**Background**

Diagnostic and research laboratories carry microplates and tip boxes between instruments by hand, often at night. They need a mobile manipulator: a wheeled robot with an arm and gripper, and a store for labware on board. Their technicians teach it and look after it; they have no robot engineers.

**Goals**

- Carry at least 35 microplates and 15 tip boxes, and take out any of them in any order.
- Serve instrument nests 750 to 1,100 mm above the floor, up to 800 mm from the robot's side.
- Place labware within 0.5 mm.
- Hold 10 kg at the tool face, so that laboratories can fit tools of their own.
- Drive at 1 m/s and climb ramps of 5 %.
- Work 10 hours on a charge at a mean draw of 250 W.
- Works cost below €40,000 at 50 robots a year.

**Constraints**

- Doorways are 1,000 mm clear, and lifts allow 1,200 mm of length, both with the arm folded. Loaded mass stays below 300 kg.
- Labware has the ANSI/SLAS footprint, 127.76 × 85.48 mm. The tool face is ISO 9409-1-50-4-M6.
- People share the rooms. The robot must notice them on every side, and have stop buttons within reach all round. Someone caught by the arm must be freed quickly, and a robot that has stopped for good must be pushed away by hand.
- Nothing may drop from the gripper into open samples. Outside surfaces are wiped with alcohol.
- The battery and the electronics are changed without taking off the arm.
- The maker is a small robot builder with assembly and test benches. Its suppliers cover machining, casting, moulding, forging, printing, sheet work, welding, extrusion, coating and circuit boards.

# The design

**What the rooms and benches ask**

The worst nest is 1,100 mm up and 800 mm out. With the shoulder at 969 mm, a deep-well plate held from above puts the wrist 352 mm higher than the shoulder. The store will stand out 478 mm from the centreline, so with the gripper turned along the bench the tool axis must reach 1,278 mm from the arm's first axis. That asks for 1,206 mm between shoulder and wrist.

Ten kilograms at full stretch is the torque case. The ramp sets wheel travel and grip.

**Fifty nests, or one place to fetch from**

A fixed wall of shelves for 35 plates and 15 boxes needs four columns of plates and three of boxes, about 700 mm wide. It fits, but a technician must teach some fifty approaches.

I choose a carousel of eight racks. Each rack turns to the same bearing, so the arm learns heights only. With shelves 60 mm apart for plates and 120 mm for boxes, four racks of each kind hold 40 plates and 20 boxes.

The carousel sits off centre, at x −243, y 177. That leaves free deck on the near side, where the tool can hang in front of a rack. The price is overhang: the shelves sweep a radius of about 300 mm, past the base's front and far side.

The turning drive is a bought hollow actuator. It hangs upside down from a central column, so its servo stands inside the rack ring and the platter stays low.

**Taking a plate from under a shelf**

Gripper and camera stand above the plate, which suits open nests only. A second tool just for the racks would need a changer. Instead the same tool tilts 115° and grips by the end: the front pads reach 13 mm along the labware's sides, and the fingers' edge bears on its end wall. The lift is 10 mm.

A small motor turns a left and right lead screw, which locks itself when power goes. The jaws run on two 4 mm rods. A lid closes the body underneath, so that, while the tool is level, what falls from the screw, gears and rods stays out of the samples.

**Keeping two wheels on the floor**

Four driven omnidirectional wheels would let the robot slide sideways, but they need four servo gearmotors. The cost ceiling decides for two driven wheels at mid-length and four swivel castors.

With castors trailing outward, a 5 % change of slope asks 414 × 0.05 / 2 = 10 mm of wheel travel. The rockers give 15 mm down and 13 mm up.

The spring is 70 mm compressed at about 2 N/mm, so it pushes with 140 N. Its levers of 147 and 75 mm make that 274 N at the tyre, and the unit's own weight brings it to about 330 N. The pivot lies behind the wheel, 50 mm above the floor. Going forward, braking therefore loads the tyre and driving unloads it: at a friction of 0.6, 330 / (1 + 0.6 × 50/75) = 236 N remain, and both tyres pull 283 N. A 260 kg robot on the ramp needs 128 N, plus about 51 N of rolling drag. The motors' rated 23 N m gives 256 N at each tyre, so grip is the limit.

A stiffer spring would take weight off the castors that keep the robot upright when the arm reaches sideways.

**An arm of three joint sizes**

A finished arm would be the dearest item on the list. I put the money into motors and reducers instead, and build 300 joints a year to one layout in three sizes.

The links are 700 and 586 mm, 1,286 together against the 1,206 needed. The tool axis lies 114 mm further out.

| Joint | Needs with 10 kg | Rated | Nearest limit |
|---|---|---|---|
| J1, J2 | J2 about 270 N m: 10 × 9.81 × 1.4 = 137 of load, the rest arm weight (estimate) | 280 | reducer's mean limit, 281 |
| J3 | about 120 N m: 69 of load, the rest arm weight (estimate) | 125 | 1.32 × 120 × 0.8 = 127 |
| J4 to J6 | 15 N m of load at J4, on a lever of 156 mm | 24 | 0.45 × 100 × 0.8 = 36 |

Strain wave reducers with crossed roller bearings keep backlash out of the placing error. Planetary stages are cheaper but bring backlash at every joint. Each joint has a spring-applied brake, and a magnetic ring on both motor and output.

The housings are A356 sand castings with walls of 4 to 5 mm. Yearly numbers of 50 to 150 per size pay for patterns, not for dies. Flanges, cups and front plates are turned from 6061, and rotor shafts from 42CrMo4. The links are 6061 tubes with 4 mm walls, welded to turned ends and one cast elbow.

**Carrying the arm's moment to the floor**

J2's peak of 433 N m goes through a steel frame in the pedestal to four M10 screws. Fore and aft their rows are 155 mm apart, so each sees 433 / (2 × 0.155) = 1.4 kN. They stand close to the chassis posts, which spares the 6 mm top plate most of the bending.

Chassis and frame are laser-cut S235 and square tube, welded. The hood is welded 5052 sheet. Stop wells, antenna niches and the camera bracket are sintered in PA12, since 50 to 100 of each don't pay for moulds. The 3,000 shelves a year are laser-cut and bent from 2 mm 5052, and one shape serves every nest.

**Power, stops and leads**

The 48 V, 60 Ah battery holds 2,880 Wh against 2,500 Wh for the shift. It lies low in the base and is charged in place. Controllers and safety gear stand in the pedestal behind one screwed panel.

Two 270° scanners in opposite corners look out between hood and deck. There are five stop buttons: one in each side of the skirt, two on the pedestal and one on a box. While a key is held, the arm can be pushed aside, and a switch lifts the wheel brakes from a small buffer.

Arm leads run from board to board through the joints' centre tubes. The largest bore is 18.5 mm, and the XT60 plug measures 17.7 mm corner to corner. The camera's leads take an outside conduit of 21 mm, and the carousel's take surface ducts that open for service. Conduit and duct walls are smooth plastic, and the arm's straps smooth silicone: corrugations, slots and fabric would keep dirt that a wipe with alcohol doesn't reach.

**Order of building and repair**

Castors, scanners and breaker go into the welded chassis, then the hood. Each drive unit is built on the bench and enters through its wheel arch. Deck, pedestal frame, controllers and shell follow, then battery and deck lid. The carousel's base plate is screwed to the lid and the rest is built up on it. The arm then goes up from its foot, joint by joint, with the caps last.

To change the battery, the carousel and the lid come off; arm and pedestal stay.

**Check against the brief**

- Store: met, 40 plates and 20 boxes. Taking out any of them: to be tested. A full deep-well plate needs about 15 N of pad friction, which at a coefficient of 0.5 is all the motor gives at its rated torque; the peak gives 30 N. So the gripper's driver is set to close the jaws at peak torque; the screw locks itself and keeps that grip.
- Nests: met, about 880 mm from the wider side at 1,100 mm height.
- Placing within 0.5 mm: to be tested. The pedestal tilts an estimated 3 mrad at J2's rated torque, so camera and calibration must take that out.
- 10 kg: to be tested. On estimated arm weights J2 and J3 have 4 % in hand at 1,400 mm of reach, and less with the tool tilted to its furthest: on a lever of 586 + 156 = 742 mm, J3 then needs about 124 of its 125 N m. The arm's weight has to be worked out from the model, and forearm or wrist lightened if it comes out higher. Reaching sideways with that load leaves little against tipping, so the controller ramps J2 at 2 rad/s² at most. It also holds J2 to 90°/s, from where that ramp takes 1.57 / 2 = 0.79 s: after a stop button is pressed, the brakes close at 0.8 s. A safety-rated cap on the sideways reach of heavy loads must back this up; a tipping test with a brake stop has to set it.
- 1 m/s: met, since 640°/s on a tyre radius of 90 mm is 1.005 m/s. 5 % ramp: met by sum. A start on the ramp is limited to (283 − 179) / 260 = 0.4 m/s².
- 10 hours: to be tested. The nominal capacity is 15 % over, which ageing and a reserve against deep discharge can use up. What is left at the end of the battery's life has to be worked out; below 2,500 Wh, a larger one must go in.
- Doorway and length: the body is 889 mm wide and 1,040 mm long, against 1,000 and 1,200, met. The folded arm pose is to be tested.
- Mass: the budget is 230 kg. Loaded, I estimate nearer 260 kg. Both are below 300: met on estimates.
- Labware: met, with nests of 132.4 × 90.1 mm for the footprint of 127.76 × 85.48. Tool face: met in screw circle (50 mm), threads (four M6), centring bore (31.5 mm), width and pin hole (6 mm). The flange is 84 mm across, to hold the teach button and the tool socket; with a face of that width, or with a fixed pin, some bought tools wouldn't fit. So its first 6 mm are turned down to the standard's 63, and the pin stands in the gripper's adapter.
- People: the scanners look to every side; stopping distances are to be tested. Stop buttons within reach all round: missed at the front, where the nearest is 250 mm round the near corner, low in the skirt. A sixth button must stand there at hand height, clear of carousel and arm. Its place has to be worked out, since the carousel sweeps the far corner and the wrist works over the near one. The carousel overhangs the bumpers, so they don't guard it. A contact edge must run outside its sweep, which costs some of the 111 mm to spare in the doorway and of the 80 mm in reach; its line and its brackets have to be worked out. Both ways of freeing by hand are provided, to be tested.
- Samples: missed in the end grip, otherwise to be tested. The lid covers the gripper's drive only while the tool is level; in the end grip the body's open front points down. The lid's own screws and those of the fingers and the camera lie outside it and rely on thread locker. The front needs a cover that lets the jaws move, and these screws must be captive; how the cover closes round two moving jaws has to be worked out. Wiping: met in shape on the painted skins, the straps and the conduit, missed at the ducts. Their walls are closed and their upper ends capped, but the deck duct's mouth and its 6 mm step to the front duct are open. Fitted ends have to be worked out that close round the leads and still let them be lifted out. The deck lid's 16 spare holes are open too and need plugs, and a paint that bears alcohol has to be specified and tried.
- Service without taking off the arm: met, though the battery costs a carousel removal, and the service panel stands as little as 130 mm behind the carousel.
- Technicians: teaching and upkeep without a robot engineer are to be tested. The teach button and the single rack bearing help; written steps for taking off the carousel and lifting the 27 kg battery have to be worked out.
- Cost: not costed. Two driven wheels, three joint sizes, sand castings and mould-free covers serve it.

The controller holds J2 within 95° of upright, since the joint's full range of 175° would drive the arm into the pedestal. At 95° the upper arm and its conduit clips stay above 969 − 224 × sin 5° − 103 = 846 mm over the signal lamps, which end at 827. The racks stand higher, and forearm and tool can still fold down onto the pedestal, so a keep-out zone in the controller guards racks and pedestal.

One limit remains for the controller: the conduit lacks slack for all of J1's range, and the turn at which it draws tight has to be measured.

The model below doesn't have the sixth stop button, the carousel's contact edge, the gripper's front cover and captive screws, the deck duct's fitted ends, or the plugs for the deck lid. I hold back its release until they, the cap on sideways reach, J1's limit, the paint's specification and the technicians' written steps are in, the open tests are passed, and a costing shows the robot below €40,000.

design.py (build123d, millimetres) builds the pieces and their assembly, and ends with product, the parts list, where each made piece names the folder of its shop programs. Its other words: bodies: what moves as one, the first standing still; joins: how the copies of a body hold; joints: a tree, each at 0 in the pose drawn; stops: copies that meet at the end of a range; couples: gears, screws, belts and cables; rolls: how it runs on the floor; springs: their two ends; cables: drawn only; order: each copy with the way it comes from, and how far; show: about six seconds of the product at work; along: threaded on before the wire is fixed; yearly: how many are made in a year; spec: the ratings, loads, sizes and flows of such a product; drives: what moves each axis; tools: tool points with their payload. Part 1 of 5:

FILE: design.py
"""Mobile manipulator for laboratory samples: wheeled base, pedestal, six-axis arm, plate gripper and rack carousel."""

import math
from collections import defaultdict
from types import SimpleNamespace

from build123d import *


# ======================================================================== sizes
PITCH = {2: 0.4, 2.5: 0.45, 3: 0.5, 4: 0.7, 5: 0.8, 6: 1, 8: 1.25, 10: 1.5, 12: 1.75}
CLEARANCE = {2: 2.4, 2.5: 2.9, 3: 3.4, 4: 4.5, 5: 5.5, 6: 6.6, 8: 9, 10: 11, 12: 13.5}
HEAD = {2: 3.8, 2.5: 4.5, 3: 5.5, 4: 7, 5: 8.5, 6: 10, 8: 13, 10: 16}
COUNTERSINK = 2.24  # ISO 10642 head, in diameters
LEAD_IN = 0.5
BEND = 3.1  # radius of a cable's bends, in diameters
SLIP, SPIGOT_PLAY, BOND, PRESS = 0.02, 0.05, 0.03, 0.01  # on the radius: pilots, the links' spigots, bonded seats, press fits

# Hood. The front is the carousel end (-x); the far side and the rear repeat the near side and the front
BASE_L, BASE_W, BASE_R = 960, 720, 90
SKIRT_T, SKIRT_LOW, SKIRT_TOP, HOOD_T, HOOD_EDGE = 2, 30, 222, 6, 5
HOOD_TOP = SKIRT_TOP + HOOD_T
SEAM, END_SEAM_Y = 0.5, -85
ARCH_R, ARCH_Z = 114, 100
ARCH_SCREWS = [(-104, 49, 180), (0, 204, 90), (104, 49, 0)]  # x, z, and the way that the tab behind it points
NICHE_X, NICHE_W, NICHE_DEPTH, NICHE_LOW = -149, 26, 40, 45
STOP_X, STOP_Z, STOP_RECESS, STOP_DEPTH = -228, 190, (80, 50), 22
COVER_X, COVER_Y, COVER_Z, COVER_LOW, COVER_SCREW_Z = -310, -168, 168, 145, 196
HATCH_W, HATCH_Z, CATCH_Y = 236, 172, 76
VENT_Z, VENT_GRID, VENT_PITCH, VENT_CARRIER = 103, (15, 13), 6, (156, 112)
VENT_SCREWS = [(y, z) for y in (-70, 70) for z in (-32, 48)]  # the lower two stand just above the bumper
LIGHT_X, LIGHT_Y, LIGHT_Z, LIGHT_H = -361, -235, 78, 9
BUMPER_Z, BUMPER_H, BUMPER_T, BUMPER_END, BUMPER_LEAD_X = 50, 28, 16, -353, -372
CLAMP_SCREWS_X = (-342, -332)
NECK_L, NECK_W, NECK_R = 800, 534, 100
SCANNER = Pos(-413, -293, 174) * Rot(0, 0, 225)  # it looks along its +x
SCANNER_GAP = 112

# Chassis and running gear
FLOOR_Z, FLOOR_T, FLOOR_INSET = 34, 6, 10
FLOOR_TOP = FLOOR_Z + FLOOR_T
TOP_L, TOP_W, TOP_T = 880, 600, 6
TOP_Z = SKIRT_TOP - TOP_T
TUBE, TUBE_WALL, SIDE_POST_X = 40, 4, 215
CHASSIS_POSTS = [(x * i, y * j) for x, y in ((SIDE_POST_X, 262), (415, 105)) for i in (-1, 1) for j in (-1, 1)]
BAYS = [(-180, 254, 440), (190, 270, 380)]  # x, length and width of the openings over the battery and under the pedestal's cables
HOOD_SCREWS = [(-350, 0), (360, 0), (0, -235), (0, 235)]
CASTORS = [(388 * i, 274 * j) for i, j in ((1, 1), (-1, 1), (-1, -1), (1, -1))]  # as far out as they can swivel
CASTOR_H, CASTOR_D, CASTOR_TRAIL, CASTOR_HOLES, BRIDGE_T = 100, 75, 26, (68, 54), 8
WHEEL_D, WHEEL_W, TRACK, RIM_D, WHEEL_DISH = 180, 50, 580, 150, 10
# A drive unit is built on its carrier and passes through the wheel arch as a whole. Its heights count from the axle. The pivot is behind the wheel, so that braking loads the tyre
ROCKER_Y, ROCKER_T, PIVOT_X, PIVOT_Z, PIVOT_BOSS, SPRING_X, TAIL_TOP, TAIL_LOW = 239, 20, 75, -40, 19, -72, -38, -52
ROCKER_RANGE = [-10.97, 10.51]  # the wheel drops 15 and rises 13
SHOULDER_L, PIVOT_SCREW, DROP_SCREW = 30, (16, 12, 18, 24, 11), (10, 8, 13, 16, 7)  # ISO 7379: shoulder, thread, its length, head, its height
BUSH_D, BUSH_FLANGE_D, END_PLAY, DROP_ARM, DROP_HOLE = 22, 28, 0.2, 31, 24  # the shoulder is 30 to 30.25 long, so the bush has 0.15 to 0.5 of end play
CARRIER_Y, CARRIER_T, CARRIER_R, CARRIER_TOP, SPRING_BRACKET_Z, SPRING_BRACKET_T = 220, 12, ARCH_R - 4, 100, 65, 10
DRIVE_LUG_X, DRIVE_LUG, DRIVE_SCREWS_Z, DRIVE_DOWEL_Z = 97, (30, 15, 110), (20, 40), -5
# Each tyre is pressed down with 330 N. More would take from the castors the weight that keeps them down when the arm reaches out to the side
SEAT_T, SEAT_H, GUIDE_H, SPRING_D, SPRING_WIRE, SPRING_COILS, SPRING_FREE = 4, 18, 56.5, 34, 3, 14, 165
SPRING_Z = WHEEL_D / 2 + TAIL_TOP + SEAT_T
SPRING_FITTED = SPRING_BRACKET_Z - TAIL_TOP - 2 * SEAT_T
GEARBOX_D, GEARBOX_BOLTS, WHEEL_BOLTS = 70, 42, 18
BATTERY_X, BATTERY, BATTERY_FEET, BATTERY_HANDLES_Y = -180, (240, 370, 160), [(x, y) for x in (-90, 30) for y in (-174, 174)], (-95, 95)
CHARGE_AT, BREAKER_AT, BREAKER_BACK = (418, -48), (406, 34), -42  # both hang from the top plate, behind the rear hatch

# Deck
DECK_Z, DECK_T, RIM_W, RIM_H, RIM_R = 300, 12, 26, 23, 6
DECK_BOLTS = [(x, y * j) for x, y in ((-369, 166), (149, 235)) for j in (-1, 1)]
FRAME_BOLTS = [(x, y * j) for x, y in ((SIDE_POST_X, 240), (370, 165)) for j in (-1, 1)]  # close to the chassis posts, which take the arm's moment
DECK_POST_D = 32
SPARE_HOLES = [(x, y * j) for x, y in ((-365, 305), (-272, 305), (-178, 305), (-84, 305), (12, 305), (42, 262), (42, 160), (42, 54)) for j in (-1, 1)]
RIM_SCREWS = [(-441, -204), (-322, -317), (77, -317), (-385, 317), (77, 317)]  # they tie the lid to the rim's landing; the one under the carousel is reached between two racks
LID_END, RIM_LANDING = 186, (26, 4)  # the lid ends at the pedestal's foot, and lies on a landing inside the rim
HANDLE_AT, HANDLE, HANDLE_DISH, HANDLE_SCREWS = (-136, -231), (124, 76), (100, 52, 14), (112, 64)
HANDLE_RIVETS = [(x, -32, 1.2) for x in (-36, 0, 36)] + [(x, -19, -5) for x in (-15, 15)]  # on the flange, and on the hinge plate
HAND_SLOT_AT, HAND_SLOT = (-170, 222), (100, 32)  # across from the handle, under the carousel's stage
DUCT, DUCT_WALL, DUCT_Y, DUCT_START, DUCT_END, DUCT_SCREWS_Z = 20, 1.2, -104, -198, 300, (313, 752)

# Pedestal
PEDESTAL_X0, PEDESTAL_X1, PEDESTAL_W, PEDESTAL_R, PEDESTAL_TOP = 190, 458, 676, 65, 789
SHELL_T, ROOF_T, ROOF_EDGE = 1.5, 3, 2
PANEL_W, PANEL_TOP, LANDING_T = 616, 744, 4
PANEL_SCREWS = [(y, z) for y in (-296, 0, 296) for z in (313, 522, 731) if (y, z) != (0, 522)]
BUTTONS, LAMPS = [(326, -284), (326, 284)], [(335, -198), (335, 198)]
WELL_D, WELL_RIM_D = 62, 68  # the stop buttons on top stand in yellow wells
RESET_X, RELEASE_X, SWITCH_Z = 250, 320, 682  # on the far side
BUTTON_BOX_AT = (325, -PEDESTAL_W / 2, 682)
CONDUIT_AT, CONDUIT_H, BOX_GLAND_AT, GLAND_H, DUCT_HOLE_AT = (352, -116), 13, (390, -88), 15, (280, DUCT_Y)
FRAME_POSTS = [(x, y * j) for x, y in ((235, 80), (400, 125)) for j in (-1, 1)]
FRAME_FOOT_T, ARM_PLATE_T = 10, 20
ARM_PLATE_Z = PEDESTAL_TOP - ROOF_T - ARM_PLATE_T
BACK_PLATE = Plane((376, 0, 540), x_dir=(0, -1, 0), z_dir=(-1, 0, 0)).location
UNITS = {"Arm controller": ((0, 50), (180, 200, 45)), "Vision computer": ((0, -140), (180, 90, 50)),
         "Wheel driver": ((-144, 86), (90, 140, 40)), "Navigation computer": ((-149, -86), (100, 140, 60))}  # place on the back plate and size
RAILS_X, RAIL_L, RAIL_SCREWS = (222, -256), 340, (-160, 0, 160)  # upright on the back plate's wings, behind the service panel
RAILS = [BACK_PLATE * Pos(x, 0) for x in RAILS_X]
RAIL_MODULES = {"End clamp": ([(0, -146), (1, -146)], 10, 44), "Contactor": ([(0, -118), (0, -72)], 45, 86), "Terminal block": ([(0, -24)], 48, 50), "Converter": ([(0, 22)], 40, 100),
                "Buffer": ([(1, -96)], 88, 100), "Brake relay": ([(0, 54), (1, -40)], 22.5, 86), "Safety controller": ([(0, 111)], 90, 105),
                "Precharge module": ([(0, 163)], 12, 60)}  # rail and place along it, width, height

# Arm
ARM_X, SHOULDER_H, UPPER_ARM, FOREARM, FOREARM_OFFSET, TOOL_FACE = 319, 180, 700, 586, 62, 106
TURN, LEAN, DROOP, TOOL_TURN = -6.5, 21, 27, 0
FOOT_R, FOOT_BOLTS = 95, 84
UPPER_TUBE_D, FORE_TUBE_D, LINK_WALL, ELBOW_L = 112, 90, 4, 100
COLLAR, FACE = -1, -3  # in a joint's frame, z = 0 at the housing's output end: the two faces of the output collar
WASHER_ROOM, WASHER_FREE, SEAL_GRIP = 1, 2.5, 0.08  # the wave washer under the front rotor bearing, fitted and free; a shaft seal over its seat, on the radius
BEARING_LIP, BRAKE_PILOT, SHAFT_GROOVE = (1.5, 1), 1, (0.35, 0.7)  # round the rear rotor bearing: width and thickness of the cup's lip, depth of the brake's centring, depth and width of the retaining ring's groove
DIAPHRAGM_T, CLAMP_PILOT = 0.5, 2.5  # the flexspline's bottom and free wall; how far its clamp ring reaches into the output bearing
BAND_T, BAND_STRETCH, STANDOFF, BOARD_T, BOARD_SPACER, CABLE_PLATE_T, CABLE_PLATE_ARM, ENCODER_NUT_H = 1.5, 1.2, 8, 1.6, 6, 4, 7.6, 2.5
BOARD_DOWEL, BOARD_DOWEL_SEAT, BOARD_DOWEL_GRIP = (2, 22), 4, 0.005  # the grip is the oversize of an m6 pin, on the diameter
ENCODER_GAP, ENCODER_SETTING, LINER_T = 1.3, 0.5, 0.25  # from the board to a ring's face: 0.9 of chip and 0.4 of air, which is set with a gauge
BRANCH_LEADS, TUBE_LEADS, MOTOR_LEADS, NOTCH, SOCKET_SKEW = 0, 120, 240, 12, 33  # bearings at which the leads leave the board; the sockets lie along chords from there
SIGNAL_LEAD, BRAKE_LEAD, PH_HEIGHT, MOTOR_WINDOW = 2.2, 1.5, 8.6, 16
BRIDGE_BEARING, HEAT_SHELF_W, HEAT_SHELF_T, GAP_PAD_T, SHELF_STOCK = 165, 42, 4.5, 3, 1.5
# Amass right-angle sockets: from the mouth to the pins, and how far the plug stands out of it
XT60 = SimpleNamespace(name="XT60", width=15.6, height=8.4, to_pins=16.4, plug=9, pins=(-3.6, 3.6), hole=2.7, core=3.6)
XT30 = SimpleNamespace(name="XT30", width=10.2, height=5.2, to_pins=13.15, plug=7, pins=(-2.5, 2.5), hole=1.9, core=2.2)
MR30 = SimpleNamespace(name="MR30", width=12, height=5.2, to_pins=13.25, plug=7, pins=(-3.5, 0, 3.5), hole=1.9)


def joint_size(**sizes):
    """One size of joint, with the places along its axis that follow from the stack of parts."""
    s = SimpleNamespace(**sizes)
    s.length = s.to_branch + s.to_cap
    s.branch = Pos(s.to_next, 0, s.to_branch) * Rot(0, 90, 0)
    s.rebate = s.radius - BAND_T
    s.ledge = s.cross_h + s.spline_t
    s.boss_seat = COLLAR + s.boss_screw[0] + 0.5  # of the flexspline's screws, sunk in the output bearing
    s.boss_top = s.cross_h + s.boss_h
    s.hub = s.boss_top + s.clamp_h  # top of the flexspline's clamp ring
    s.front = s.gear_end - 3 + s.seal_h + WASHER_ROOM  # front bearing, which floats
    s.cup_start = s.gear_end + s.plate_t
    s.stator = s.front + s.bearing[2] + 1
    s.rear = s.stator + s.stator_h + 1.5  # rear bearing, which locates the rotor
    s.cup_end = s.rear + s.bearing[2] + 2
    s.collar = s.cup_end + 1.5  # end of the journal beyond the retaining ring
    s.brake_top = s.cup_end + s.brake_h
    s.board = s.brake_top + STANDOFF
    s.board_top = s.board + BOARD_T
    s.shaft_end = s.board - ENCODER_GAP - 1.5 - ENCODER_SETTING
    s.steady = s.board_top + BOARD_SPACER  # cable plate and the centre tube's bearing
    s.steady_top = s.steady + CABLE_PLATE_T
    s.tube_end = s.steady_top + ENCODER_NUT_H + ENCODER_SETTING
    s.journal = s.bearing[0] / 2
    s.seat, s.flat, s.rotor_seat = s.journal - 0.5, s.journal - 1.2, s.journal + 1.1
    s.bearing_seat = s.bearing[1] / 2 + PRESS / 2  # H7: the outer rings slide
    s.wave = s.gear_end - 4 - s.wave_h
    return s


LARGE = joint_size(name="L", gear=32, radius=74, wall=5, to_branch=85, to_next=91, to_cap=84, cap_r=64.2, board_r=63, cap_h=8, cap_screw=(3, 12, 4), cap_bolts=69.5,
                   spigot=66.5, spigot_h=14, rim=58, radial_screw=(5, 14, 8), dish=-7, output_screw=(8, 16, 8), output_bolts=36,
                   pilot=15, boss_r=26, boss_h=4, boss_screw=(6, 20, 12), boss_bolts=21, clamp_h=15, tube_bearing=(30, 37, 4), tube_bearing_name="6706", dowels=(31.5, 90, 335),
                   cross_r=48, cross_h=14, spline_t=3, ledge_h=13, gear_screw=(5, 20, 16), gear_bolts=61, gear_seat=6, gear_r=55, gear_end=54, flex_r=41, wave_h=13,
                   bearing=(30, 42, 7), bearing_name="6806", seal_r=18.5, seal_h=4, nose_seal=(26, 34, 4), plate_t=5, cup_screw=(4, 16, 6), cup_bolts=50, cup_r=45.5, stator_r=42.5, stator_h=40, rotor_r=26,
                   bore=23, tube=(22, 1.5), tube_pitch=0.5, brake_r=42, brake_h=19, brake_bolts=37, brake_screw=25, encoder_r=28, poles=64,
                   riser=55, winding=34, motor_lead=2.6, branch_plug=XT60, tube_plug=XT60, heat_shelf=True,
                   watts=750, torque=3, amps=(15, 23), holding=3.5, ratio=120, mean_limit=281, rated=280, peak=433, speed=120,
                   grams=dict(spline=1150, flex=95, wave=330, outer=640, inner=560, stator=800, rotor=230, brake=500, hub=60, bearing=24, encoder=30))
MEDIUM = joint_size(name="M", gear=25, radius=60, wall=4.5, to_branch=69, to_next=76, to_cap=64, cap_r=51.7, board_r=50.5, cap_h=7, cap_screw=(3, 10, 4), cap_bolts=56.5,
                    spigot=53.5, spigot_h=12.5, rim=46, radial_screw=(4, 12, 8), dish=-6, output_screw=(6, 12, 8), output_bolts=29,
                    pilot=11, boss_r=20, boss_h=3, boss_screw=(5, 16, 10), boss_bolts=16, clamp_h=13, tube_bearing=(20, 27, 4), tube_bearing_name="6704", dowels=(24, 82, 220),
                    cross_r=38, cross_h=11, spline_t=2, ledge_h=11, gear_screw=(4, 16, 16), gear_bolts=49, gear_seat=5, gear_r=43, gear_end=43, flex_r=32, wave_h=10,
                    bearing=(20, 32, 7), bearing_name="6804", seal_r=13, seal_h=4, nose_seal=(17, 23, 3), plate_t=5, cup_screw=(3, 16, 6), cup_bolts=39.5, cup_r=36.5, stator_r=34.5, stator_h=28.5, rotor_r=20.5,
                    bore=15, tube=(14, 1), tube_pitch=0.5, brake_r=34, brake_h=14, brake_bolts=29, brake_screw=20, encoder_r=15, poles=32,
                    riser=44.5, winding=26, motor_lead=2.2, branch_plug=XT60, tube_plug=XT30, heat_shelf=True,
                    watts=500, torque=1.32, amps=(11, 18), holding=1.6, ratio=120, mean_limit=140, rated=125, peak=204, speed=180,
                    grams=dict(spline=560, flex=50, wave=165, outer=330, inner=290, stator=400, rotor=120, brake=270, hub=35, bearing=18, encoder=9))
SMALL = joint_size(name="S", gear=17, radius=45, wall=4, to_branch=54, to_next=60, to_cap=49, cap_r=38.2, board_r=37, cap_h=6, cap_screw=(2, 8, 4), cap_bolts=42,
                   spigot=39.5, spigot_h=11, rim=33, radial_screw=(3, 10, 6), dish=-5.5, output_screw=(4, 12, 6), output_bolts=20,
                   pilot=8, boss_r=13.6, boss_h=2.4, boss_screw=(3, 12, 10), boss_bolts=11, clamp_h=10, tube_bearing=(20, 27, 4), tube_bearing_name="6704", dowels=(17.5, 151, 331),
                   cross_r=27, cross_h=9, spline_t=2, ledge_h=9, gear_screw=(3, 12, 6), gear_bolts=36, gear_seat=5, gear_r=31, gear_end=33, flex_r=22, wave_h=6.5,
                   bearing=(20, 27, 4), bearing_name="6704", seal_r=12.5, seal_h=3, nose_seal=(17, 23, 3), plate_t=3, cup_screw=(3, 12, 4), cup_bolts=27.5, cup_r=24.5, stator_r=23, stator_h=21, rotor_r=14.5,
                   bore=15, tube=(14, 1), tube_pitch=0.5, brake_r=24, brake_h=10, brake_bolts=19.5, brake_screw=16, encoder_r=15, poles=32,
                   riser=31, winding=18.5, motor_lead=1.5, branch_plug=XT30, tube_plug=XT30, heat_shelf=False,
                   watts=150, torque=0.45, amps=(3.5, 6), holding=0.5, ratio=100, mean_limit=39, rated=24, peak=54, speed=180,
                   grams=dict(spline=210, flex=22, wave=45, outer=160, inner=115, stator=130, rotor=40, brake=95, hub=15, bearing=6, encoder=9))
SIZES = (LARGE, MEDIUM, SMALL)  # rated: no more than motor torque x ratio x 0.8, nor than the reducer's limit for the mean torque. The brakes slip just under the peak: 420, 192 and 50 N m at the joint
SHOULDER_END, ELBOW_END, WRIST_END = (15, 34), (16, 41), (6, 12)  # where a link's end starts and stops tapering to its tube
UPPER_SPAN = UPPER_ARM - LARGE.to_next - MEDIUM.to_next
UPPER_TUBE_L = UPPER_SPAN - SHOULDER_END[1] - ELBOW_END[1]
FORE_TUBE_L = FOREARM - ELBOW_L - SMALL.to_next - WRIST_END[1]
CONDUIT_D, STRAP_W, STRAP_T = 21, 25, 2.5

# Gripper: z = 0 is the tool face
ADAPTER_R, ADAPTER_T, ADAPTER_FLUTES, TOOL_POST_H, TOOL_POSTS, TOOL_BOLTS = 38, 10, 20, 22, (18, 53), 25
GRIP_X0, GRIP_X1, GRIP_W, GRIP_H, GRIP_WALL, GRIP_ROOF, GRIP_LID_T = -22, 124, 80, 32, 4, 5, 1.5
GRIP_TOP = -ADAPTER_T - TOOL_POST_H
GRIP_LOW = GRIP_TOP - GRIP_H
LID_SCREWS = [(x, y) for x in (-4, 50) for y in (-36, 36)]
SPINDLE_X, SPINDLE_Z, SPINDLE_LEAD, RODS = 103, -49, 1, [(116, -44), (116, -56)]
GEAR_MODULE, GEAR_TEETH, GEAR_BACKLASH, GEAR_W, GEAR_HUB, GEAR_Y = 0.8, 22, 0.06, 3, 3.6, 31.8
GRIP_MOTOR_X = SPINDLE_X - GEAR_MODULE * GEAR_TEETH
JAW_Y, JAW_W, JAW_LOW, FINGER_SCREWS = 9, 12, -67, 18
SLEEVE_D, SLEEVE_L, JAW_BUSH = 7, 22, (5.5, 4)  # a jaw's guide on each rod; outside and length of the bush in each of its ends
JAW_RANGE = [-2.5, 10]  # each jaw, from the deep-well plate: the pads stand 78 to 103 apart
PLATE_X, PLATE_TOP, PAD_PITCH, FINGER_L, FINGER_T, PAD_T = 142, -71, 43, 59, 1.5, 1
# Two grips. From above, as it stands, with all four pads: for open nests. By the end, for nests with a shelf over them: the tool hangs nose down outside the rack, only the front pads
# reach 13 in along the labware's sides, and the fingers' front edge is a heel against its end wall, 12 below the pads. A full deep-well plate asks 15 N of friction there, and the pads give 30
END_GRIP_TILT, HEEL_H, NEST_LIFT = 115, 10, 10  # the tool's tilt from level; the heel over the shelf; the lift over the lips, of 14 that are free
CAMERA = Pos(148, 0, -13) * Rot(0, 135, 0)  # it looks along its +z
CAMERA_FOOT, CAMERA_FOOT_T = [(84, -22), (84, 22)], 6

# Carousel: a rack's +x points outward
CAROUSEL_AT, FIRST_RACK, RACKS = (-243, 177), -133, 8
SERVED_BEARING = -100  # each rack is presented over the free side of the deck, where the arm reaches all its levels
STAGE_X, STAGE_Y, STAGE_T = (-488, -105), (-100, 300), 10
STAGE_SCREWS = [(-420, -55), (-135, -55), (-420, 250), (-146, 258)]
PLATTER_Z, PLATTER_T, SEAT_W, SEAT_R = 316, 6, 122, 266
PLATTER_TOP = PLATTER_Z + PLATTER_T
SPINE_R, SPINE_T, SPINE_W, SPINE_TOP, SPINE_HOLES_Y = 162, 6, 120, 968, 49
SPINE_WINDOWS = [(343, 590, 66), (620, 895, 66), (917, 955, 82)]  # from, to, width
RACK_FOOT_T, GUSSET, GUSSET_Y, GUSSET_SCREWS, GUSSET_FOOT_X = 3, (48, 64, 6), 54, (14, 46), 190
RACK_PINS, RACK_SCREWS = [(174, -42), (174, 42)], [(250, -49), (250, 49)]
SHELF_Z, SHELF_PITCH, LEVELS, SHELF_T, SHELF_SCREW = 394, 60, 10, 2, 9
LABWARE, NEST = (127.76, 85.48), (132.4, 90.1)  # ANSI/SLAS 1-2004 footprint, and its nest between the lips: 0.3 of play a side at the foot of their bends
NEST_X = SPINE_R + SHELF_T + NEST[0] / 2
BOX_BODY, DEEP_WELL_BODY = (121, 81), (125, 83)
TIP_BOX_H, TIP_TRAY_H, BLUE_BOX_H, TUBE_RACK_H, DEEP_WELL_H = 36, 5, 56, 22, 44
CARGO = ["tips", "tubes", "tubes", "deep wells", "deep wells", "blue", "blue", "tips"]
# Its drive and core
TABLE_TOP, TABLE_BOLTS, TABLE_SCREWS, TABLE_MOTOR_X, TABLE_PLATE_T, HOME_X = 375, 42, (104, 104), 92, 8, -100
COLUMN_D, COLUMN_BOLTS, KEY_HOLE = 58, 21, 25
STEADY_Z, STEADY_T, STEADY_POSTS = 902, 8, 140


# ======================================================================== sketches, holes and patterns
LOW, HIGH = (Align.CENTER, Align.CENTER, Align.MIN), (Align.CENTER, Align.CENTER, Align.MAX)
FLIP = Rot(180, 0, 0)
HALVES = [Location(), Rot(0, 0, 180)]


def corners(points):
    """Each corner of a closed outline: its place, the ways to its two neighbours, and its chamfer or radius."""
    for before, (u, v, *size), after in zip(points[-1:] + points[:-1], points, points[1:] + points[:1]):
        here = Vector(u, v)
        yield here, (Vector(before[:2]) - here).normalized(), (Vector(after[:2]) - here).normalized(), size[0] if size else 0


def section(points, plane=Plane.XZ):
    """A lathe section through (radius, z) or (radius, z, chamfer)."""
    cut = [p for here, back, on, size in corners(points) for p in ([here + back * size, here + on * size] if size else [here])]
    with BuildSketch(plane) as sketch:
        with BuildLine():
            Polyline(*cut, close=True)
        make_face()
    return sketch.sketch


def ring(inner, outer, low, high):
    return section([(inner, low), (outer, low), (outer, high), (inner, high)])


def outline(points, plane=Plane.XY):
    """A flat outline through (u, v) or (u, v, corner radius)."""
    arcs = []
    for here, back, on, radius in corners(points):
        half = math.radians(back.get_angle(on)) / 2
        middle = here + (back + on).normalized() * (radius / math.sin(half) - radius) if radius else None
        arcs.append((here + back * radius / math.tan(half), middle, here + on * radius / math.tan(half)))
    with BuildSketch(plane) as sketch:
        with BuildLine():
            for (start, middle, end), following in zip(arcs, arcs[1:] + arcs[:1]):
                if middle is not None:
                    ThreePointArc(start, middle, end)
                if (following[0] - end).length > 1e-6:
                    Line(end, following[0])
        make_face()
    return sketch.sketch


def strip(points, thickness, plane=Plane.XY):
    """The edge of a bent sheet along its middle line: (u, v) at the ends, (u, v, inside radius) at square bends."""
    ways = [(Vector(b[:2]) - Vector(a[:2])).normalized() for a, b in zip(points, points[1:])]
    left, right = [], []
    for (u, v, *radius), before, after in zip(points, ways[:1] + ways, ways + ways[-1:]):
        aside = Vector(0, 0, 1).cross(before + after if radius else before) * thickness / 2
        turn = before.cross(after).Z
        left.append((u + aside.X, v + aside.Y, *[r + thickness * (turn < 0) for r in radius]))
        right.append((u - aside.X, v - aside.Y, *[r + thickness * (turn > 0) for r in radius]))
    return outline(left + right[::-1], plane)


def pad(length, width, radius, z=0, at=(0, 0)):
    """A rectangle with round corners, level at z."""
    with BuildSketch(Plane.XY.offset(z)) as sketch:
        with Locations(at):
            RectangleRounded(length, width, radius)
    return sketch.sketch


def block(xs, ys, zs, mode=Mode.ADD):
    with Locations((min(xs), min(ys), min(zs))):
        Box(abs(xs[1] - xs[0]), abs(ys[1] - ys[0]), abs(zs[1] - zs[0]), align=Align.MIN, mode=mode)


# A spot is the mouth of a hole, and the seat of its screw: its z points out of the work.
def spots(points, z=0):
    return [Pos(x, y, z) for x, y in points]


def grid(size, z=0):
    return [Pos(i * size[0] / 2, j * size[1] / 2, z) for i in (-1, 1) for j in (-1, 1)]


def circle(radius, count, z=0, start=None):
    first = 180 / count if start is None else start
    return [Rot(0, 0, first + 360 * k / count) * Pos(radius, 0, z) for k in range(count)]


def flipped(places):
    return [place * FLIP for place in places]


def sunk(places, depth):
    return [place * Pos(0, 0, -depth) for place in places]


def within(frame, places):
    return [frame * place for place in places]


def facing(at, way, across=None):
    return Plane(at, x_dir=across or ((0, 0, 1) if not way[2] else (1, 0, 0)), z_dir=way).location


def cut_holes(places, profile):
    with BuildPart(mode=Mode.PRIVATE) as tool:
        revolve(section(profile))
    with Locations(*places):
        add(tool.part, mode=Mode.SUBTRACT)


def bored(places, diameter, depth, above=0):
    cut_holes(places, [(0, above), (0, -depth), (diameter / 2, -depth), (diameter / 2, above)])


def clear(places, thread, depth, above=0):
    bored(places, CLEARANCE[thread], depth, above)


def countersunk(places, thread, depth, above=0):
    r, head = CLEARANCE[thread] / 2, COUNTERSINK * thread / 2
    cut_holes(places, [(0, above), (0, -depth), (r, -depth), (r, r - head), (head + above, above)])


def counterbored(places, thread, depth, above):
    r, head = CLEARANCE[thread] / 2, math.ceil(HEAD[thread] * 2 + 1) / 4
    cut_holes(places, [(0, above), (0, -depth), (r, -depth), (r, 0), (head, 0), (head, above)])


def tapped(places, thread, depth):
    """A blind thread, with three pitches of its core hole and the drill's point below it."""
    core, floor = (thread - PITCH[thread]) / 2, depth + 3 * PITCH[thread]
    cut_holes(places, [(0, 0), (0, -floor - 0.6 * core), (core, -floor), (core, -depth), (thread / 2, -depth), (thread / 2, 0)])


def on_side(x, z):
    return facing((x, -BASE_W / 2, z), (0, -1, 0), (1, 0, 0))


def on_front(y, z):
    return facing((-BASE_L / 2, y, z), (-1, 0, 0), (0, -1, 0))


# ======================================================================== chassis and running gear
SCANNER_HANGERS = within(SCANNER, spots([(-50, -18), (-50, 18)], SKIRT_TOP - SCANNER.position.Z))
SCANNER_SCREWS = [facing((-33, y, 18), (-1, 0, 0)) for y in (-22, 22)]
LUG_SCREWS = [on_side(x, BUMPER_Z) for x in CLAMP_SCREWS_X]


def make_floor_plate():
    with BuildPart() as plate:
        extrude(pad(BASE_L - 2 * FLOOR_INSET, BASE_W - 2 * FLOOR_INSET, BASE_R - FLOOR_INSET, FLOOR_Z), FLOOR_T)
        for side in (-1, 1):
            extrude(pad(200, 200, 8, FLOOR_Z, (0, side * (CARRIER_Y - CARRIER_T + 99))), FLOOR_T, mode=Mode.SUBTRACT)  # wheel wells
            extrude(pad(76, 120, 12, FLOOR_Z, (0, side * 210)), FLOOR_T, mode=Mode.SUBTRACT)  # the gearbox drops in here
        bored(spots(CASTORS, FLOOR_TOP), 136, FLOOR_T)
        bored(within(Pos(BATTERY_X, 0), spots(BATTERY_FEET, FLOOR_TOP)), 6, FLOOR_T)
        bored(spots(CHASSIS_POSTS, FLOOR_TOP), 11, FLOOR_T)  # vents of the welded posts
    return plate.part


def make_top_plate():
    x, y, cut = TOP_L / 2, TOP_W / 2, 85
    with BuildPart() as plate:
        extrude(outline([(-x, cut - y, 6), (cut - x, -y, 6), (x, -y, 40), (x, y - cut, 6), (x - cut, y, 6), (-x, y, 40)], Plane.XY.offset(TOP_Z)), TOP_T, dir=(0, 0, 1))
        for at, length, width in BAYS:
            extrude(pad(length, width, 8, TOP_Z, (at, 0)), TOP_T, mode=Mode.SUBTRACT)
        bored(spots(HOOD_SCREWS, SKIRT_TOP), 6, TOP_T)
        countersunk(HANGER_SCREWS, 4, TOP_T)
        countersunk([half * spot for half in HALVES for spot in SCANNER_HANGERS], 3, TOP_T)
    return plate.part


def make_square_post(length):
    with BuildPart() as post:
        extrude(pad(TUBE, TUBE, 2 * TUBE_WALL), length)
        extrude(pad(TUBE - 2 * TUBE_WALL, TUBE - 2 * TUBE_WALL, TUBE_WALL), length, mode=Mode.SUBTRACT)
    return post.part


def make_chassis_post():
    return make_square_post(TOP_Z - FLOOR_TOP)


def make_deck_post():
    height = DECK_Z - DECK_T - SKIRT_TOP
    with BuildPart() as post:
        revolve(section([(0, 0), (DECK_POST_D / 2, 0, 1), (DECK_POST_D / 2, height, 1), (0, height)]))
        tapped([Pos(0, 0, height)], 10, 23)
    return post.part


def make_castor_bridge():
    """It stands on its two inboard legs."""
    leg, top, half = -78, CASTOR_H + BRIDGE_T / 2, 50
    with BuildPart() as bridge:
        for plane in (Plane.XZ, Plane.YZ):
            extrude(strip([(leg, FLOOR_TOP), (leg, top, 12), (half, top)], BRIDGE_T, plane), half, both=True)
        bored(grid(CASTOR_HOLES, CASTOR_H + BRIDGE_T), 8, BRIDGE_T)
    return bridge.part


def make_drive_lug():
    """Built at the axle's height, y upward. Each pair is welded in on a jig."""
    (width, thickness, height), foot = DRIVE_LUG, FLOOR_TOP - WHEEL_D / 2
    with BuildPart() as lug:
        extrude(outline([(-width / 2, foot), (width / 2, foot), (width / 2, foot + height, 6), (-width / 2, foot + height, 6)]), thickness / 2, both=True)
        bored(spots([(0, z) for z in DRIVE_SCREWS_Z], thickness / 2), 6, thickness)
        bored([Pos(0, DRIVE_DOWEL_Z, thickness / 2)], 8 - 2 * PRESS, thickness)
    return lug.part


def make_drive_carrier():
    """Built about the wheel's axle, y upward. It straddles the gearbox, and hangs on the lugs' dowels while its screws are started."""
    r, crown, nose, face = CARRIER_R, ARCH_Z - WHEEL_D / 2 + CARRIER_R, PIVOT_X + PIVOT_BOSS, CARRIER_T / 2
    window = [(-57, -22, 6), (-57, 65, 50), (60, 65, 50), (60, -8, 30), (50, -32, 20), (50, PIVOT_Z - PIVOT_BOSS, 6)]
    with BuildPart() as carrier:
        extrude(outline([(-r, -22, 6), *window, (nose, PIVOT_Z - PIVOT_BOSS, PIVOT_BOSS), (nose, -22, 6), (r, -22, 6), (r, crown, r), (-r, crown, r)]), face, both=True)
        block((-r, r), (CARRIER_TOP, crown), (-face, face), Mode.SUBTRACT)
        bored([Pos(PIVOT_X, PIVOT_Z, face)], PIVOT_SCREW[1], CARRIER_T)
        bored([Pos(PIVOT_X, PIVOT_Z + DROP_ARM, face)], DROP_SCREW[1], CARRIER_T)
        for x in (-DRIVE_LUG_X, DRIVE_LUG_X):
            clear(spots([(x, z) for z in DRIVE_SCREWS_Z], face), 6, CARRIER_T)
            bored([Pos(x, DRIVE_DOWEL_Z, face)], 8.5, CARRIER_T)
    return carrier.part


def make_spring_bracket():
    """Built about the spring's axis, y toward the carrier."""
    half, root = SPRING_D / 2, ROCKER_Y - CARRIER_Y
    with BuildPart() as bracket:
        extrude(outline([(1 - half, -half, 8), (half - 1, -half, 8), (half - 1, root), (1 - half, root)]), SPRING_BRACKET_T)
        countersunk([Pos(0, 0, SPRING_BRACKET_T)], 6, SPRING_BRACKET_T)
    return bracket.part


def make_skirt_lug():
    """Built about the middle of its two screws, so that it serves left and right."""
    with BuildPart() as lug:
        block((-15, 15), (FLOOR_TOP - BUMPER_Z, BUMPER_Z - FLOOR_TOP), (-24, 0))
        tapped(spots([(-5, 0), (5, 0)]), 4, 9)
    return lug.part


FREE_SWING = 2 * math.degrees(math.asin((DROP_HOLE - DROP_SCREW[0]) / 4 / DROP_ARM))
DROP_HOLE_AT = Pos(PIVOT_X, PIVOT_Z) * Rot(0, 0, FREE_SWING + ROCKER_RANGE[0]) * Pos(0, DROP_ARM)


def make_rocker():
    """Built about the wheel's axle, y upward. The rim of the hole above the pivot meets the drop screw at full drop, so the spring stays captive."""
    nose, chin, tail, face = PIVOT_X + PIVOT_BOSS + 1, PIVOT_Z - PIVOT_BOSS, SPRING_X - SPRING_D / 2 - 1, ROCKER_T / 2
    with BuildPart() as rocker:
        extrude(outline([(nose, chin, PIVOT_BOSS), (nose, 12, 20), (30, 46, 20), (-44, 46, 26), (-44, TAIL_TOP, 8), (tail, TAIL_TOP, 2), (tail, TAIL_LOW, 4), (20, TAIL_LOW, 40), (50, chin, 40)]), face, both=True)
        bored([Pos(0, 0, face)], GEARBOX_D, ROCKER_T)
        bored([Pos(PIVOT_X, PIVOT_Z, face)], BUSH_D, ROCKER_T)
        bored([Pos(0, 0, face) * DROP_HOLE_AT], DROP_HOLE, ROCKER_T)
        bored(circle(GEARBOX_BOLTS, 4, face), 6, ROCKER_T)
        counterbored([facing((SPRING_X, TAIL_LOW + 7, 0), (0, -1, 0))], 6, TAIL_TOP - TAIL_LOW - 7, 7)
    return rocker.part


def make_rocker_bush():
    """Its flange lies between carrier and rocker, and its other end stands 0.9 proud of the rocker: carrier and screw head touch the bush only."""
    bore, outside, flange, back = PIVOT_SCREW[0] / 2 + 0.03, BUSH_D / 2 + 2 * PRESS, BUSH_FLANGE_D / 2, -ROCKER_T / 2
    start = CARRIER_Y - ROCKER_Y + END_PLAY / 2
    end = start + SHOULDER_L - END_PLAY
    with BuildPart() as bush:
        revolve(section([(bore, start, LEAD_IN), (flange, start, LEAD_IN), (flange, back, LEAD_IN), (outside, back), (outside, end, LEAD_IN), (bore, end, LEAD_IN)]))
    return bush.part


def make_shoulder_screw(shoulder, thread, length, head, height):
    top = SHOULDER_L + height
    with BuildPart() as screw:
        revolve(section([(0, -length), (thread / 2, -length, 1), (thread / 2, 0), (shoulder / 2, 0), (shoulder / 2, SHOULDER_L), (head / 2, SHOULDER_L), (head / 2, top, 1), (0, top)]))
        extrude(Pos(0, 0, top) * hexagon(shoulder / 2), -height / 2, mode=Mode.SUBTRACT)
    return screw.part


SPRING_PEG = SPRING_D / 2 - SPRING_WIRE - 1
SPRING_DISC = [(0, 0), (SPRING_D / 2, 0, LEAD_IN), (SPRING_D / 2, SEAT_T), (SPRING_PEG, SEAT_T)]


def make_spring_seat():
    with BuildPart() as seat:
        revolve(section([*SPRING_DISC, (SPRING_PEG, SEAT_H, 2), (0, SEAT_H)]))
        tapped([FLIP], 6, 11)
    return seat.part


def make_spring_guide():
    """It keeps the spring straight, and its tip ends the wheel's rise."""
    with BuildPart() as guide:
        revolve(section([*SPRING_DISC, (SPRING_PEG, SEAT_H), (10, GUIDE_H), (0, GUIDE_H)]))
        tapped([FLIP], 6, 12)
    return guide.part


def make_wheel_spring():
    with BuildPart() as spring:
        revolve(ring(SPRING_D / 2 - SPRING_WIRE, SPRING_D / 2, 0, SPRING_FITTED))
    return spring.part


# The wheel's parts stand on the rocker's inner face, z outward.
RIM_IN = TRACK / 2 - WHEEL_W / 2 - (ROCKER_Y - ROCKER_T / 2)
WHEEL_IN = RIM_IN - WHEEL_DISH
WHEEL_SCREWS = circle(WHEEL_BOLTS, 6, WHEEL_IN + 12)


def make_wheel_gearmotor():
    r = GEARBOX_D / 2
    with BuildPart() as case:
        revolve(section([(0, -63), (r, -63, 2), (r, -8), (48, -8, 1), (48, 0), (r - SLIP, 0), (r - SLIP, ROCKER_T, LEAD_IN), (25.1, ROCKER_T), (25.1, 0), (0, 0)]))
        extrude(pad(60, 60, 14, -170), 107)
        extrude(pad(56, 56, 12, -210), 40)  # brake and encoder
        block((28, 36), (-12, 12), (-160, -130))  # plug
        clear(circle(GEARBOX_BOLTS, 4), 6, 8)
    return case.part


def make_wheel_flange():
    with BuildPart() as flange:
        revolve(section([(0, 0.1), (25, 0.1), (25, WHEEL_IN + 3, LEAD_IN), (0, WHEEL_IN + 3)]))
        bored(sunk(WHEEL_SCREWS, 9), 6, 15)
    return flange.part


def make_wheel_hub():
    """Dished, to pass the heads of the shoulder screws."""
    low, high, web, r = WHEEL_IN, RIM_IN + WHEEL_W, RIM_IN + 10, RIM_D / 2
    with BuildPart() as hub:
        revolve(section([(25 + SLIP, low, LEAD_IN), (36, low), (46, RIM_IN), (r, RIM_IN, 1), (r, high, 1), (r - 8, high, 1), (r - 8, web, 2), (34, web), (26, low + 12), (10, low + 12), (10, low + 3), (25 + SLIP, low + 3)]))
        clear(WHEEL_SCREWS, 6, 9)
    return hub.part


def make_tyre():
    with BuildPart() as tyre:
        revolve(section([(RIM_D / 2 + BOND, RIM_IN), (WHEEL_D / 2, RIM_IN, 4), (WHEEL_D / 2, RIM_IN + WHEEL_W, 4), (RIM_D / 2 + BOND, RIM_IN + WHEEL_W)]))
    return tyre.part


CASTOR_AXLE = facing((CASTOR_TRAIL, 0, CASTOR_D / 2), (0, 1, 0))


def make_castor_plate():
    with BuildPart() as plate:
        extrude(pad(90, 76, 8, CASTOR_H - 4), 4)
        revolve(ring(10.05, 28, 86, CASTOR_H - 4))
        clear(grid(CASTOR_HOLES, CASTOR_H), 8, 4)
    return plate.part


def make_castor_fork():
    with BuildPart() as fork:
        revolve(section([(0, 79), (28, 79, 2), (28, 85.9), (10, 85.9), (10, 95.9), (0, 95.9)]))
        for y in (-16, 19):
            extrude(outline([(-19, 80), (CASTOR_TRAIL - 8, 26, 6), (CASTOR_TRAIL + 14, 28, 8), (19, 80)], Plane.XZ.offset(-y)), 3, dir=(0, -1, 0))
        with Locations(CASTOR_AXLE):
            Cylinder(5, 36)
    return fork.part


def make_castor_wheel():
    with BuildPart() as wheel:
        revolve(section([(5.05, -15.9), (10, -15.9), (10, -15), (CASTOR_D / 2, -15, 3), (CASTOR_D / 2, 15, 3), (10, 15), (10, 15.9), (5.05, 15.9)]))
    return wheel.part


def make_battery():
    """Its feet lie in recesses of the case, so that it lifts out between the leads on each side."""
    length, width, height = BATTERY
    with BuildPart() as battery:
        extrude(pad(length, width, 8), height)
        for x, y in BATTERY_FEET:
            extrude(pad(22, 42, 6, 4, (x, math.copysign(width / 2, y))), height, mode=Mode.SUBTRACT)
        clear(spots(BATTERY_FEET, 4), 6, 4)
        block((length / 2 - 60, length / 2 - 20), (-160, -124), (height, height + 8))  # plug
        for y in BATTERY_HANDLES_Y:
            extrude(strip([(-55, height), (-55, height + 32, 8), (55, height + 32, 8), (55, height)], 6, Plane.XZ.offset(y)), 10, both=True)
    return battery.part


def ears(size):
    """The four fixing holes of an electronic unit."""
    return grid((size[0] - 12, size[1] + 12), 2)

def make_unit(name):
    """An electronic unit in a finned case on a fixing flange."""
    _, size = UNITS[name]
    length, width, height = size
    with BuildPart() as unit:
        extrude(pad(length, width + 24, 4), 2)
        extrude(pad(length, width, 4), height)
        with Locations((0, 0, height)):
            with GridLocations(8, 0, 6, 1):
                Box(4, width - 50, 5, align=HIGH, mode=Mode.SUBTRACT)
        clear(ears(size), 4, 2)
    return unit.part


def make_din_rail():
    """EN 60715 TH 35 x 7.5."""
    with BuildPart() as rail:
        extrude(outline([(-13.5, 0), (13.5, 0), (13.5, 6.5), (17.5, 6.5), (17.5, 7.5), (12.5, 7.5), (12.5, 1), (-12.5, 1), (-12.5, 7.5), (-17.5, 7.5), (-17.5, 6.5), (-13.5, 6.5)], Plane.XZ), RAIL_L / 2, both=True)
        clear(spots([(0, y) for y in RAIL_SCREWS], 1), 4, 1)
    return rail.part


def make_rail_module(name):
    _, width, height = RAIL_MODULES[name]
    half = [(15, 4), (45, 4), (45, height - 14), (22, height - 14), (22, height)]
    with BuildPart() as module:
        extrude(outline(half + [(-x, z) for x, z in half[::-1]], Plane.XZ), width / 2, both=True)
        block((-17, 17), (-width, width), (0, 7.5), Mode.SUBTRACT)
        block((-17.5, 17.5), (-width, width), (6.5, 7.5), Mode.SUBTRACT)
        block((18.5, 20), (-width, width), (0, 22), Mode.SUBTRACT)  # behind the latch
        block((16, 17.5), (-width, width), (7.5, 22), Mode.SUBTRACT)
    return module.part


def make_scanner_bracket():
    top = TOP_Z - SCANNER.position.Z
    with BuildPart() as bracket:
        extrude(strip([(-31.5, 8), (-31.5, top - 1.5, 3), (-60, top - 1.5)], 3, Plane.XZ), 30, both=True)
        bored(sunk(within(SCANNER.inverse(), SCANNER_HANGERS), TOP_T), 3, 3)
        clear(SCANNER_SCREWS, 3, 3)
    return bracket.part


def make_scanner_body():
    with BuildPart() as body:
        extrude(outline([(-30, -30, 2), (30, -30, 8), (30, 30, 8), (-30, 30, 2)]), 48)
        bored(sunk(SCANNER_SCREWS, 3), 3, 7)
    return body.part


def make_scanner_window():
    with BuildPart() as window:
        revolve(section([(0, 48), (28, 48), (28, 52), (19, 54), (27, 80), (27, 86, 2), (0, 86)]))
    return window.part


# ======================================================================== hood
SKIRT_X, SKIRT_Y, SKIRT_R = (BASE_L - SKIRT_T) / 2, (BASE_W - SKIRT_T) / 2, BASE_R - SKIRT_T
CORNER = (BASE_R - BASE_L / 2, BASE_R - BASE_W / 2)
OUTSIDE = -500
COVER_SCREWS = [on_side(COVER_X - 10, COVER_SCREW_Z), on_front(COVER_Y - 10, COVER_SCREW_Z) * Rot(0, 0, 180)]
ARCH_SPOTS = [on_side(x, z) * Rot(0, 0, way) for x, z, way in ARCH_SCREWS]
VENT = on_front(0, VENT_Z)
END_FOR_END = Pos(0, 0, 2 * BUMPER_Z) * Rot(0, 180, 0)  # takes a piece at the bumper's height from the front to the rear of a side


def corner_wall(front_y, side_x, thickness, z, outward=0):
    """The wall round the near front corner, its outer face so far outside the skirt's."""
    inset = thickness / 2 - outward
    x, y = inset - BASE_L / 2, inset - BASE_W / 2
    return strip([(x, front_y), (x, y, BASE_R + outward - thickness), (side_x, y)], thickness, Plane.XY.offset(z))


def arch(inset):
    r = ARCH_R - inset
    return outline([(-r, SKIRT_LOW), (r, SKIRT_LOW), (r, ARCH_Z + r, r), (-r, ARCH_Z + r, r)], Plane.XZ.offset(BASE_W / 2))


def make_corner_skirt():
    with BuildPart() as skirt:
        extrude(corner_wall(END_SEAM_Y, NICHE_X + NICHE_W / 2, SKIRT_T, SKIRT_LOW), SKIRT_TOP - SKIRT_LOW, dir=(0, 0, 1))
        block((OUTSIDE, COVER_X), (OUTSIDE, COVER_Y), (COVER_Z, SKIRT_TOP), Mode.SUBTRACT)
        block((OUTSIDE, CORNER[0] + 4), (OUTSIDE, CORNER[1] + 4), (COVER_LOW, SKIRT_TOP), Mode.SUBTRACT)
        block((OUTSIDE, 0), (-HATCH_W / 2, 0), (HATCH_Z, SKIRT_TOP), Mode.SUBTRACT)
        block((NICHE_X - NICHE_W / 2, 0), (OUTSIDE, 0), (NICHE_LOW, SKIRT_TOP), Mode.SUBTRACT)
        block((OUTSIDE, LIGHT_X), (OUTSIDE, LIGHT_Y), (LIGHT_Z - LIGHT_H / 2, LIGHT_Z + LIGHT_H / 2), Mode.SUBTRACT)
        with BuildSketch(Plane(on_side(STOP_X, STOP_Z))):
            SlotOverall(*STOP_RECESS)
        extrude(amount=-SKIRT_T, mode=Mode.SUBTRACT)
        clear(LUG_SCREWS, 4, SKIRT_T)
        bored([on_side(BUMPER_LEAD_X, BUMPER_Z)], 7, SKIRT_T)
    return skirt.part


def make_side_skirt():
    with BuildPart() as skirt:
        extrude(strip([(NICHE_X + NICHE_W / 2, -SKIRT_Y), (SKIRT_X, -SKIRT_Y, SKIRT_R), (SKIRT_X, -END_SEAM_Y)], SKIRT_T, Plane.XY.offset(SKIRT_LOW)), SKIRT_TOP - SKIRT_LOW, dir=(0, 0, 1))
        extrude(arch(0), SKIRT_T, dir=(0, 1, 0), mode=Mode.SUBTRACT)
        block((0, -OUTSIDE), (-HATCH_W / 2, HATCH_W / 2), (HATCH_Z, SKIRT_TOP), Mode.SUBTRACT)
        block((-LIGHT_X, -OUTSIDE), (OUTSIDE, LIGHT_Y), (LIGHT_Z - LIGHT_H / 2, LIGHT_Z + LIGHT_H / 2), Mode.SUBTRACT)
        with BuildSketch(Plane(HALVES[1] * VENT)):
            with GridLocations(VENT_PITCH, VENT_PITCH, *VENT_GRID):
                Circle(1.6)
        extrude(amount=-SKIRT_T, mode=Mode.SUBTRACT)
        clear(within(HALVES[1] * VENT, spots(VENT_SCREWS)) + within(END_FOR_END, LUG_SCREWS), 4, SKIRT_T)
    return skirt.part


def cover_corner(inset):
    """The corner of the hood's top that comes off with the scanner cover, outside the neck."""
    with BuildSketch(Plane.XY.offset(SKIRT_TOP)) as corner:
        with Locations((COVER_X - inset, COVER_Y - inset)):
            Rectangle(300, 300, align=Align.MAX)
        with Locations((NECK_R - NECK_L / 2, NECK_R - NECK_W / 2)):
            Circle(NECK_R + 4 + inset, mode=Mode.SUBTRACT)
    return corner.sketch


def hood_plate():
    with BuildPart(mode=Mode.PRIVATE) as plate:
        extrude(pad(BASE_L, BASE_W, BASE_R, SKIRT_TOP), HOOD_T)
        fillet(plate.edges().group_by(Axis.Z)[-1], HOOD_EDGE)
    return plate.part


def make_cover_top():
    with BuildPart() as top:
        add(hood_plate())
        extrude(cover_corner(SEAM), HOOD_T, mode=Mode.INTERSECT)
        extrude(SCANNER * pad(200, SCANNER_GAP, 6, 0, (64, 0)), 100, mode=Mode.SUBTRACT)
    return top.part


def make_hood_top():
    with BuildPart() as top:
        add(hood_plate())
        for half in HALVES:
            extrude(half * cover_corner(0), HOOD_T, mode=Mode.SUBTRACT)
            extrude(half * pad(NICHE_W, 2 * NICHE_DEPTH, 2, SKIRT_TOP, (NICHE_X, -BASE_W / 2)), HOOD_T, mode=Mode.SUBTRACT)
        for at, length, width in BAYS:
            extrude(pad(length, width, 8, SKIRT_TOP, (at, 0)), HOOD_T, mode=Mode.SUBTRACT)
        bored(spots(DECK_BOLTS + FRAME_BOLTS, HOOD_TOP), DECK_POST_D + 10, HOOD_T)
        clear(spots(HOOD_SCREWS, HOOD_TOP), 6, HOOD_T)
    return top.part


def make_neck():
    x, y = (NECK_L - SKIRT_T) / 2, (NECK_W - SKIRT_T) / 2
    with BuildPart() as neck:
        extrude(strip([(-x, -SEAM), (-x, -y, NECK_R), (x, -y, NECK_R), (x, -SEAM)], SKIRT_T, Plane.XY.offset(HOOD_TOP)), DECK_Z - DECK_T - HOOD_TOP - 2, dir=(0, 0, 1))
    return neck.part


def make_screw_tab():
    with BuildPart() as tab:
        extrude(pad(26, 20, 3, -SKIRT_T - 4, (5, 0)), 4)
        bored([Pos(0, 0, -SKIRT_T)], 4, 4)
    return tab.part


def make_wheel_cover():
    with BuildPart() as cover:
        extrude(arch(SEAM), SKIRT_T, dir=(0, 1, 0))
        clear(ARCH_SPOTS, 4, SKIRT_T)
    return cover.part


def make_scanner_cover():
    with BuildPart() as cover:
        extrude(corner_wall(COVER_Y - SEAM, COVER_X - SEAM, SKIRT_T, COVER_Z + SEAM), SKIRT_TOP - COVER_Z - SEAM, dir=(0, 0, 1))
        extrude(corner_wall(CORNER[1] + 4 - SEAM, CORNER[0] + 4 - SEAM, SKIRT_T, COVER_LOW + SEAM), COVER_Z - COVER_LOW, dir=(0, 0, 1))
        with BuildSketch(Plane((*CORNER, SKIRT_TOP), x_dir=(math.cos(math.radians(188)), math.sin(math.radians(188)), 0), z_dir=(math.sin(math.radians(188)), -math.cos(math.radians(188)), 0))):
            with Locations((SKIRT_R, 0)):
                Rectangle(SKIRT_T, HOOD_T, align=Align.MIN)
        revolve(axis=Axis((*CORNER, 0), (0, 0, 1)), revolution_arc=74)  # the lip in front of the scanner
        clear(COVER_SCREWS, 4, SKIRT_T)
    return cover.part


def make_hatch():
    height = SKIRT_TOP - HATCH_Z - 2 * SEAM
    with BuildPart() as hatch:
        extrude(pad(HATCH_W - 2 * SEAM, height, 2, -SKIRT_T), SKIRT_T)
        extrude(pad(22, 40, 10, -SKIRT_T, (HATCH_W / 2 - 20, -height / 2)), SKIRT_T, mode=Mode.SUBTRACT)  # finger notch
    return hatch.part


def make_hatch_catch():
    with BuildPart() as catch:
        block((-10, 10), (-40, 0), (-SKIRT_T - 10, -SKIRT_T))
    return catch.part


def make_antenna_niche():
    half = NICHE_W / 2 - 0.1
    with BuildPart() as niche:
        extrude(outline([(-half, 0), (half, 0), (half, NICHE_DEPTH - 0.1, 2), (-half, NICHE_DEPTH - 0.1, 2)], Plane.XY.offset(NICHE_LOW)), HOOD_TOP - NICHE_LOW)
        block((2 - half, half - 2), (0, NICHE_DEPTH - 2), (NICHE_LOW + 3, HOOD_TOP), Mode.SUBTRACT)
        bored([facing((0, NICHE_DEPTH - 2, 58), (0, -1, 0))], 8.4, 2)
    return niche.part


def make_antenna():
    with BuildPart() as antenna:
        revolve(section([(0, -6), (5, -6, 1), (5, 25), (3.5, 84, 1), (0, 84)]))
        with Locations(facing((0, 0, 0), (0, 1, 0))):
            Cylinder(5.5, 24, align=LOW)
            Cylinder(4, 32, align=LOW)
    return antenna.part


def make_stop_cup():
    length, width = STOP_RECESS
    with BuildPart() as cup:
        with BuildSketch():
            SlotOverall(length + 4, width + 4)
        extrude(amount=1)
        with BuildSketch():
            SlotOverall(length - 0.3, width - 0.3)
        extrude(amount=-STOP_DEPTH - 2.5)
        with BuildSketch(Plane.XY.offset(1)):
            SlotOverall(length - 4, width - 4)
        with BuildSketch(Plane.XY.offset(-STOP_DEPTH)):
            SlotOverall(length - 14, width - 7)
        loft(mode=Mode.SUBTRACT)
        bored([Pos(0, 0, -STOP_DEPTH)], 22.3, 2.5)  # IEC 60947-5-1 panel hole
    return cup.part


def make_panel_switch(head, body):
    """A switch in a 22.3 panel hole; head: its outline in front of the panel."""
    with BuildPart() as switch:
        revolve(section([(0, -body), (11, -body, 1), (11, 0), *head]))
    return switch.part


def make_lock_nut(thread, across, height):
    with BuildPart() as nut:
        extrude(hexagon(across), -height)
        bored([Location()], thread, height)
    return nut.part


def make_stop_button():
    return make_panel_switch([(15, 0), (15, 6), (10, 7), (10, 14), (20, 16), (20, 25, 2), (14, 27), (13, 26), (0, 26.5)], 32)


def make_light_strip():
    with BuildPart() as light:
        extrude(corner_wall(LIGHT_Y - 0.1, LIGHT_X - 0.1, 4, 0, -0.5), LIGHT_H / 2 - 0.1, both=True)
    return light.part


def make_bumper():
    x, y = (BASE_L + BUMPER_T) / 2, (BASE_W + BUMPER_T) / 2
    with BuildPart() as bumper:
        with BuildLine() as path:
            FilletPolyline((BUMPER_END, -y), (-x, -y), (-x, y), (BUMPER_END, y), radius=BASE_R + BUMPER_T / 2)
        u, v = BUMPER_T / 2, BUMPER_H / 2
        sweep(outline([(-u, -v, 11), (u, -v), (u, v), (-u, v, 11)], Plane((BUMPER_END, -y, 0), x_dir=(0, 1, 0), z_dir=(1, 0, 0))), path.line)
    return bumper.part


def make_bumper_clamp():
    """Built about the middle of its two screws, x away from the bumper."""
    end = BUMPER_END - sum(CLAMP_SCREWS_X) / 2
    with BuildPart() as clamp:
        block((end - 30, end + 4), (-BUMPER_H / 2 - 2.5, BUMPER_H / 2 + 2.5), (0, BUMPER_T + 2.5))
        fillet(clamp.edges().group_by(Axis.Z)[-1], 2.5)
        extrude(pad(36, 28, 4, 0, (-4, 0)), 3)
        block((end - 30, end + 0.3), (-BUMPER_H / 2 - 0.2, BUMPER_H / 2 + 0.2), (0, BUMPER_T + 0.2), Mode.SUBTRACT)
        clear(spots([(-5, 0), (5, 0)], 3), 4, 3)
    return clamp.part


def make_vent_unit(opening):
    """Loudspeaker or fan on its carrier behind a vent."""
    with BuildPart() as unit:
        extrude(pad(*VENT_CARRIER, 6, -SKIRT_T - 7), 7)
        extrude(pad(92, 92, 8, -SKIRT_T - 28), 21)
        revolve(section([(0, -SKIRT_T), (0, -SKIRT_T - opening), (16, -SKIRT_T - opening), (42, -SKIRT_T - 2), (42, -SKIRT_T)]), mode=Mode.SUBTRACT)
        bored(spots(VENT_SCREWS, -SKIRT_T), 4, 7)
    return unit.part


CHARGE_SOCKET, BREAKER = [facing((*at, TOP_Z), (0, 0, -1)) for at in (CHARGE_AT, BREAKER_AT)]
HANGER_THREADS = flipped(spots([(0, -24), (0, 24)]))
HANGER_SCREWS = sunk(within(CHARGE_SOCKET, HANGER_THREADS) + within(BREAKER, HANGER_THREADS), -TOP_T)
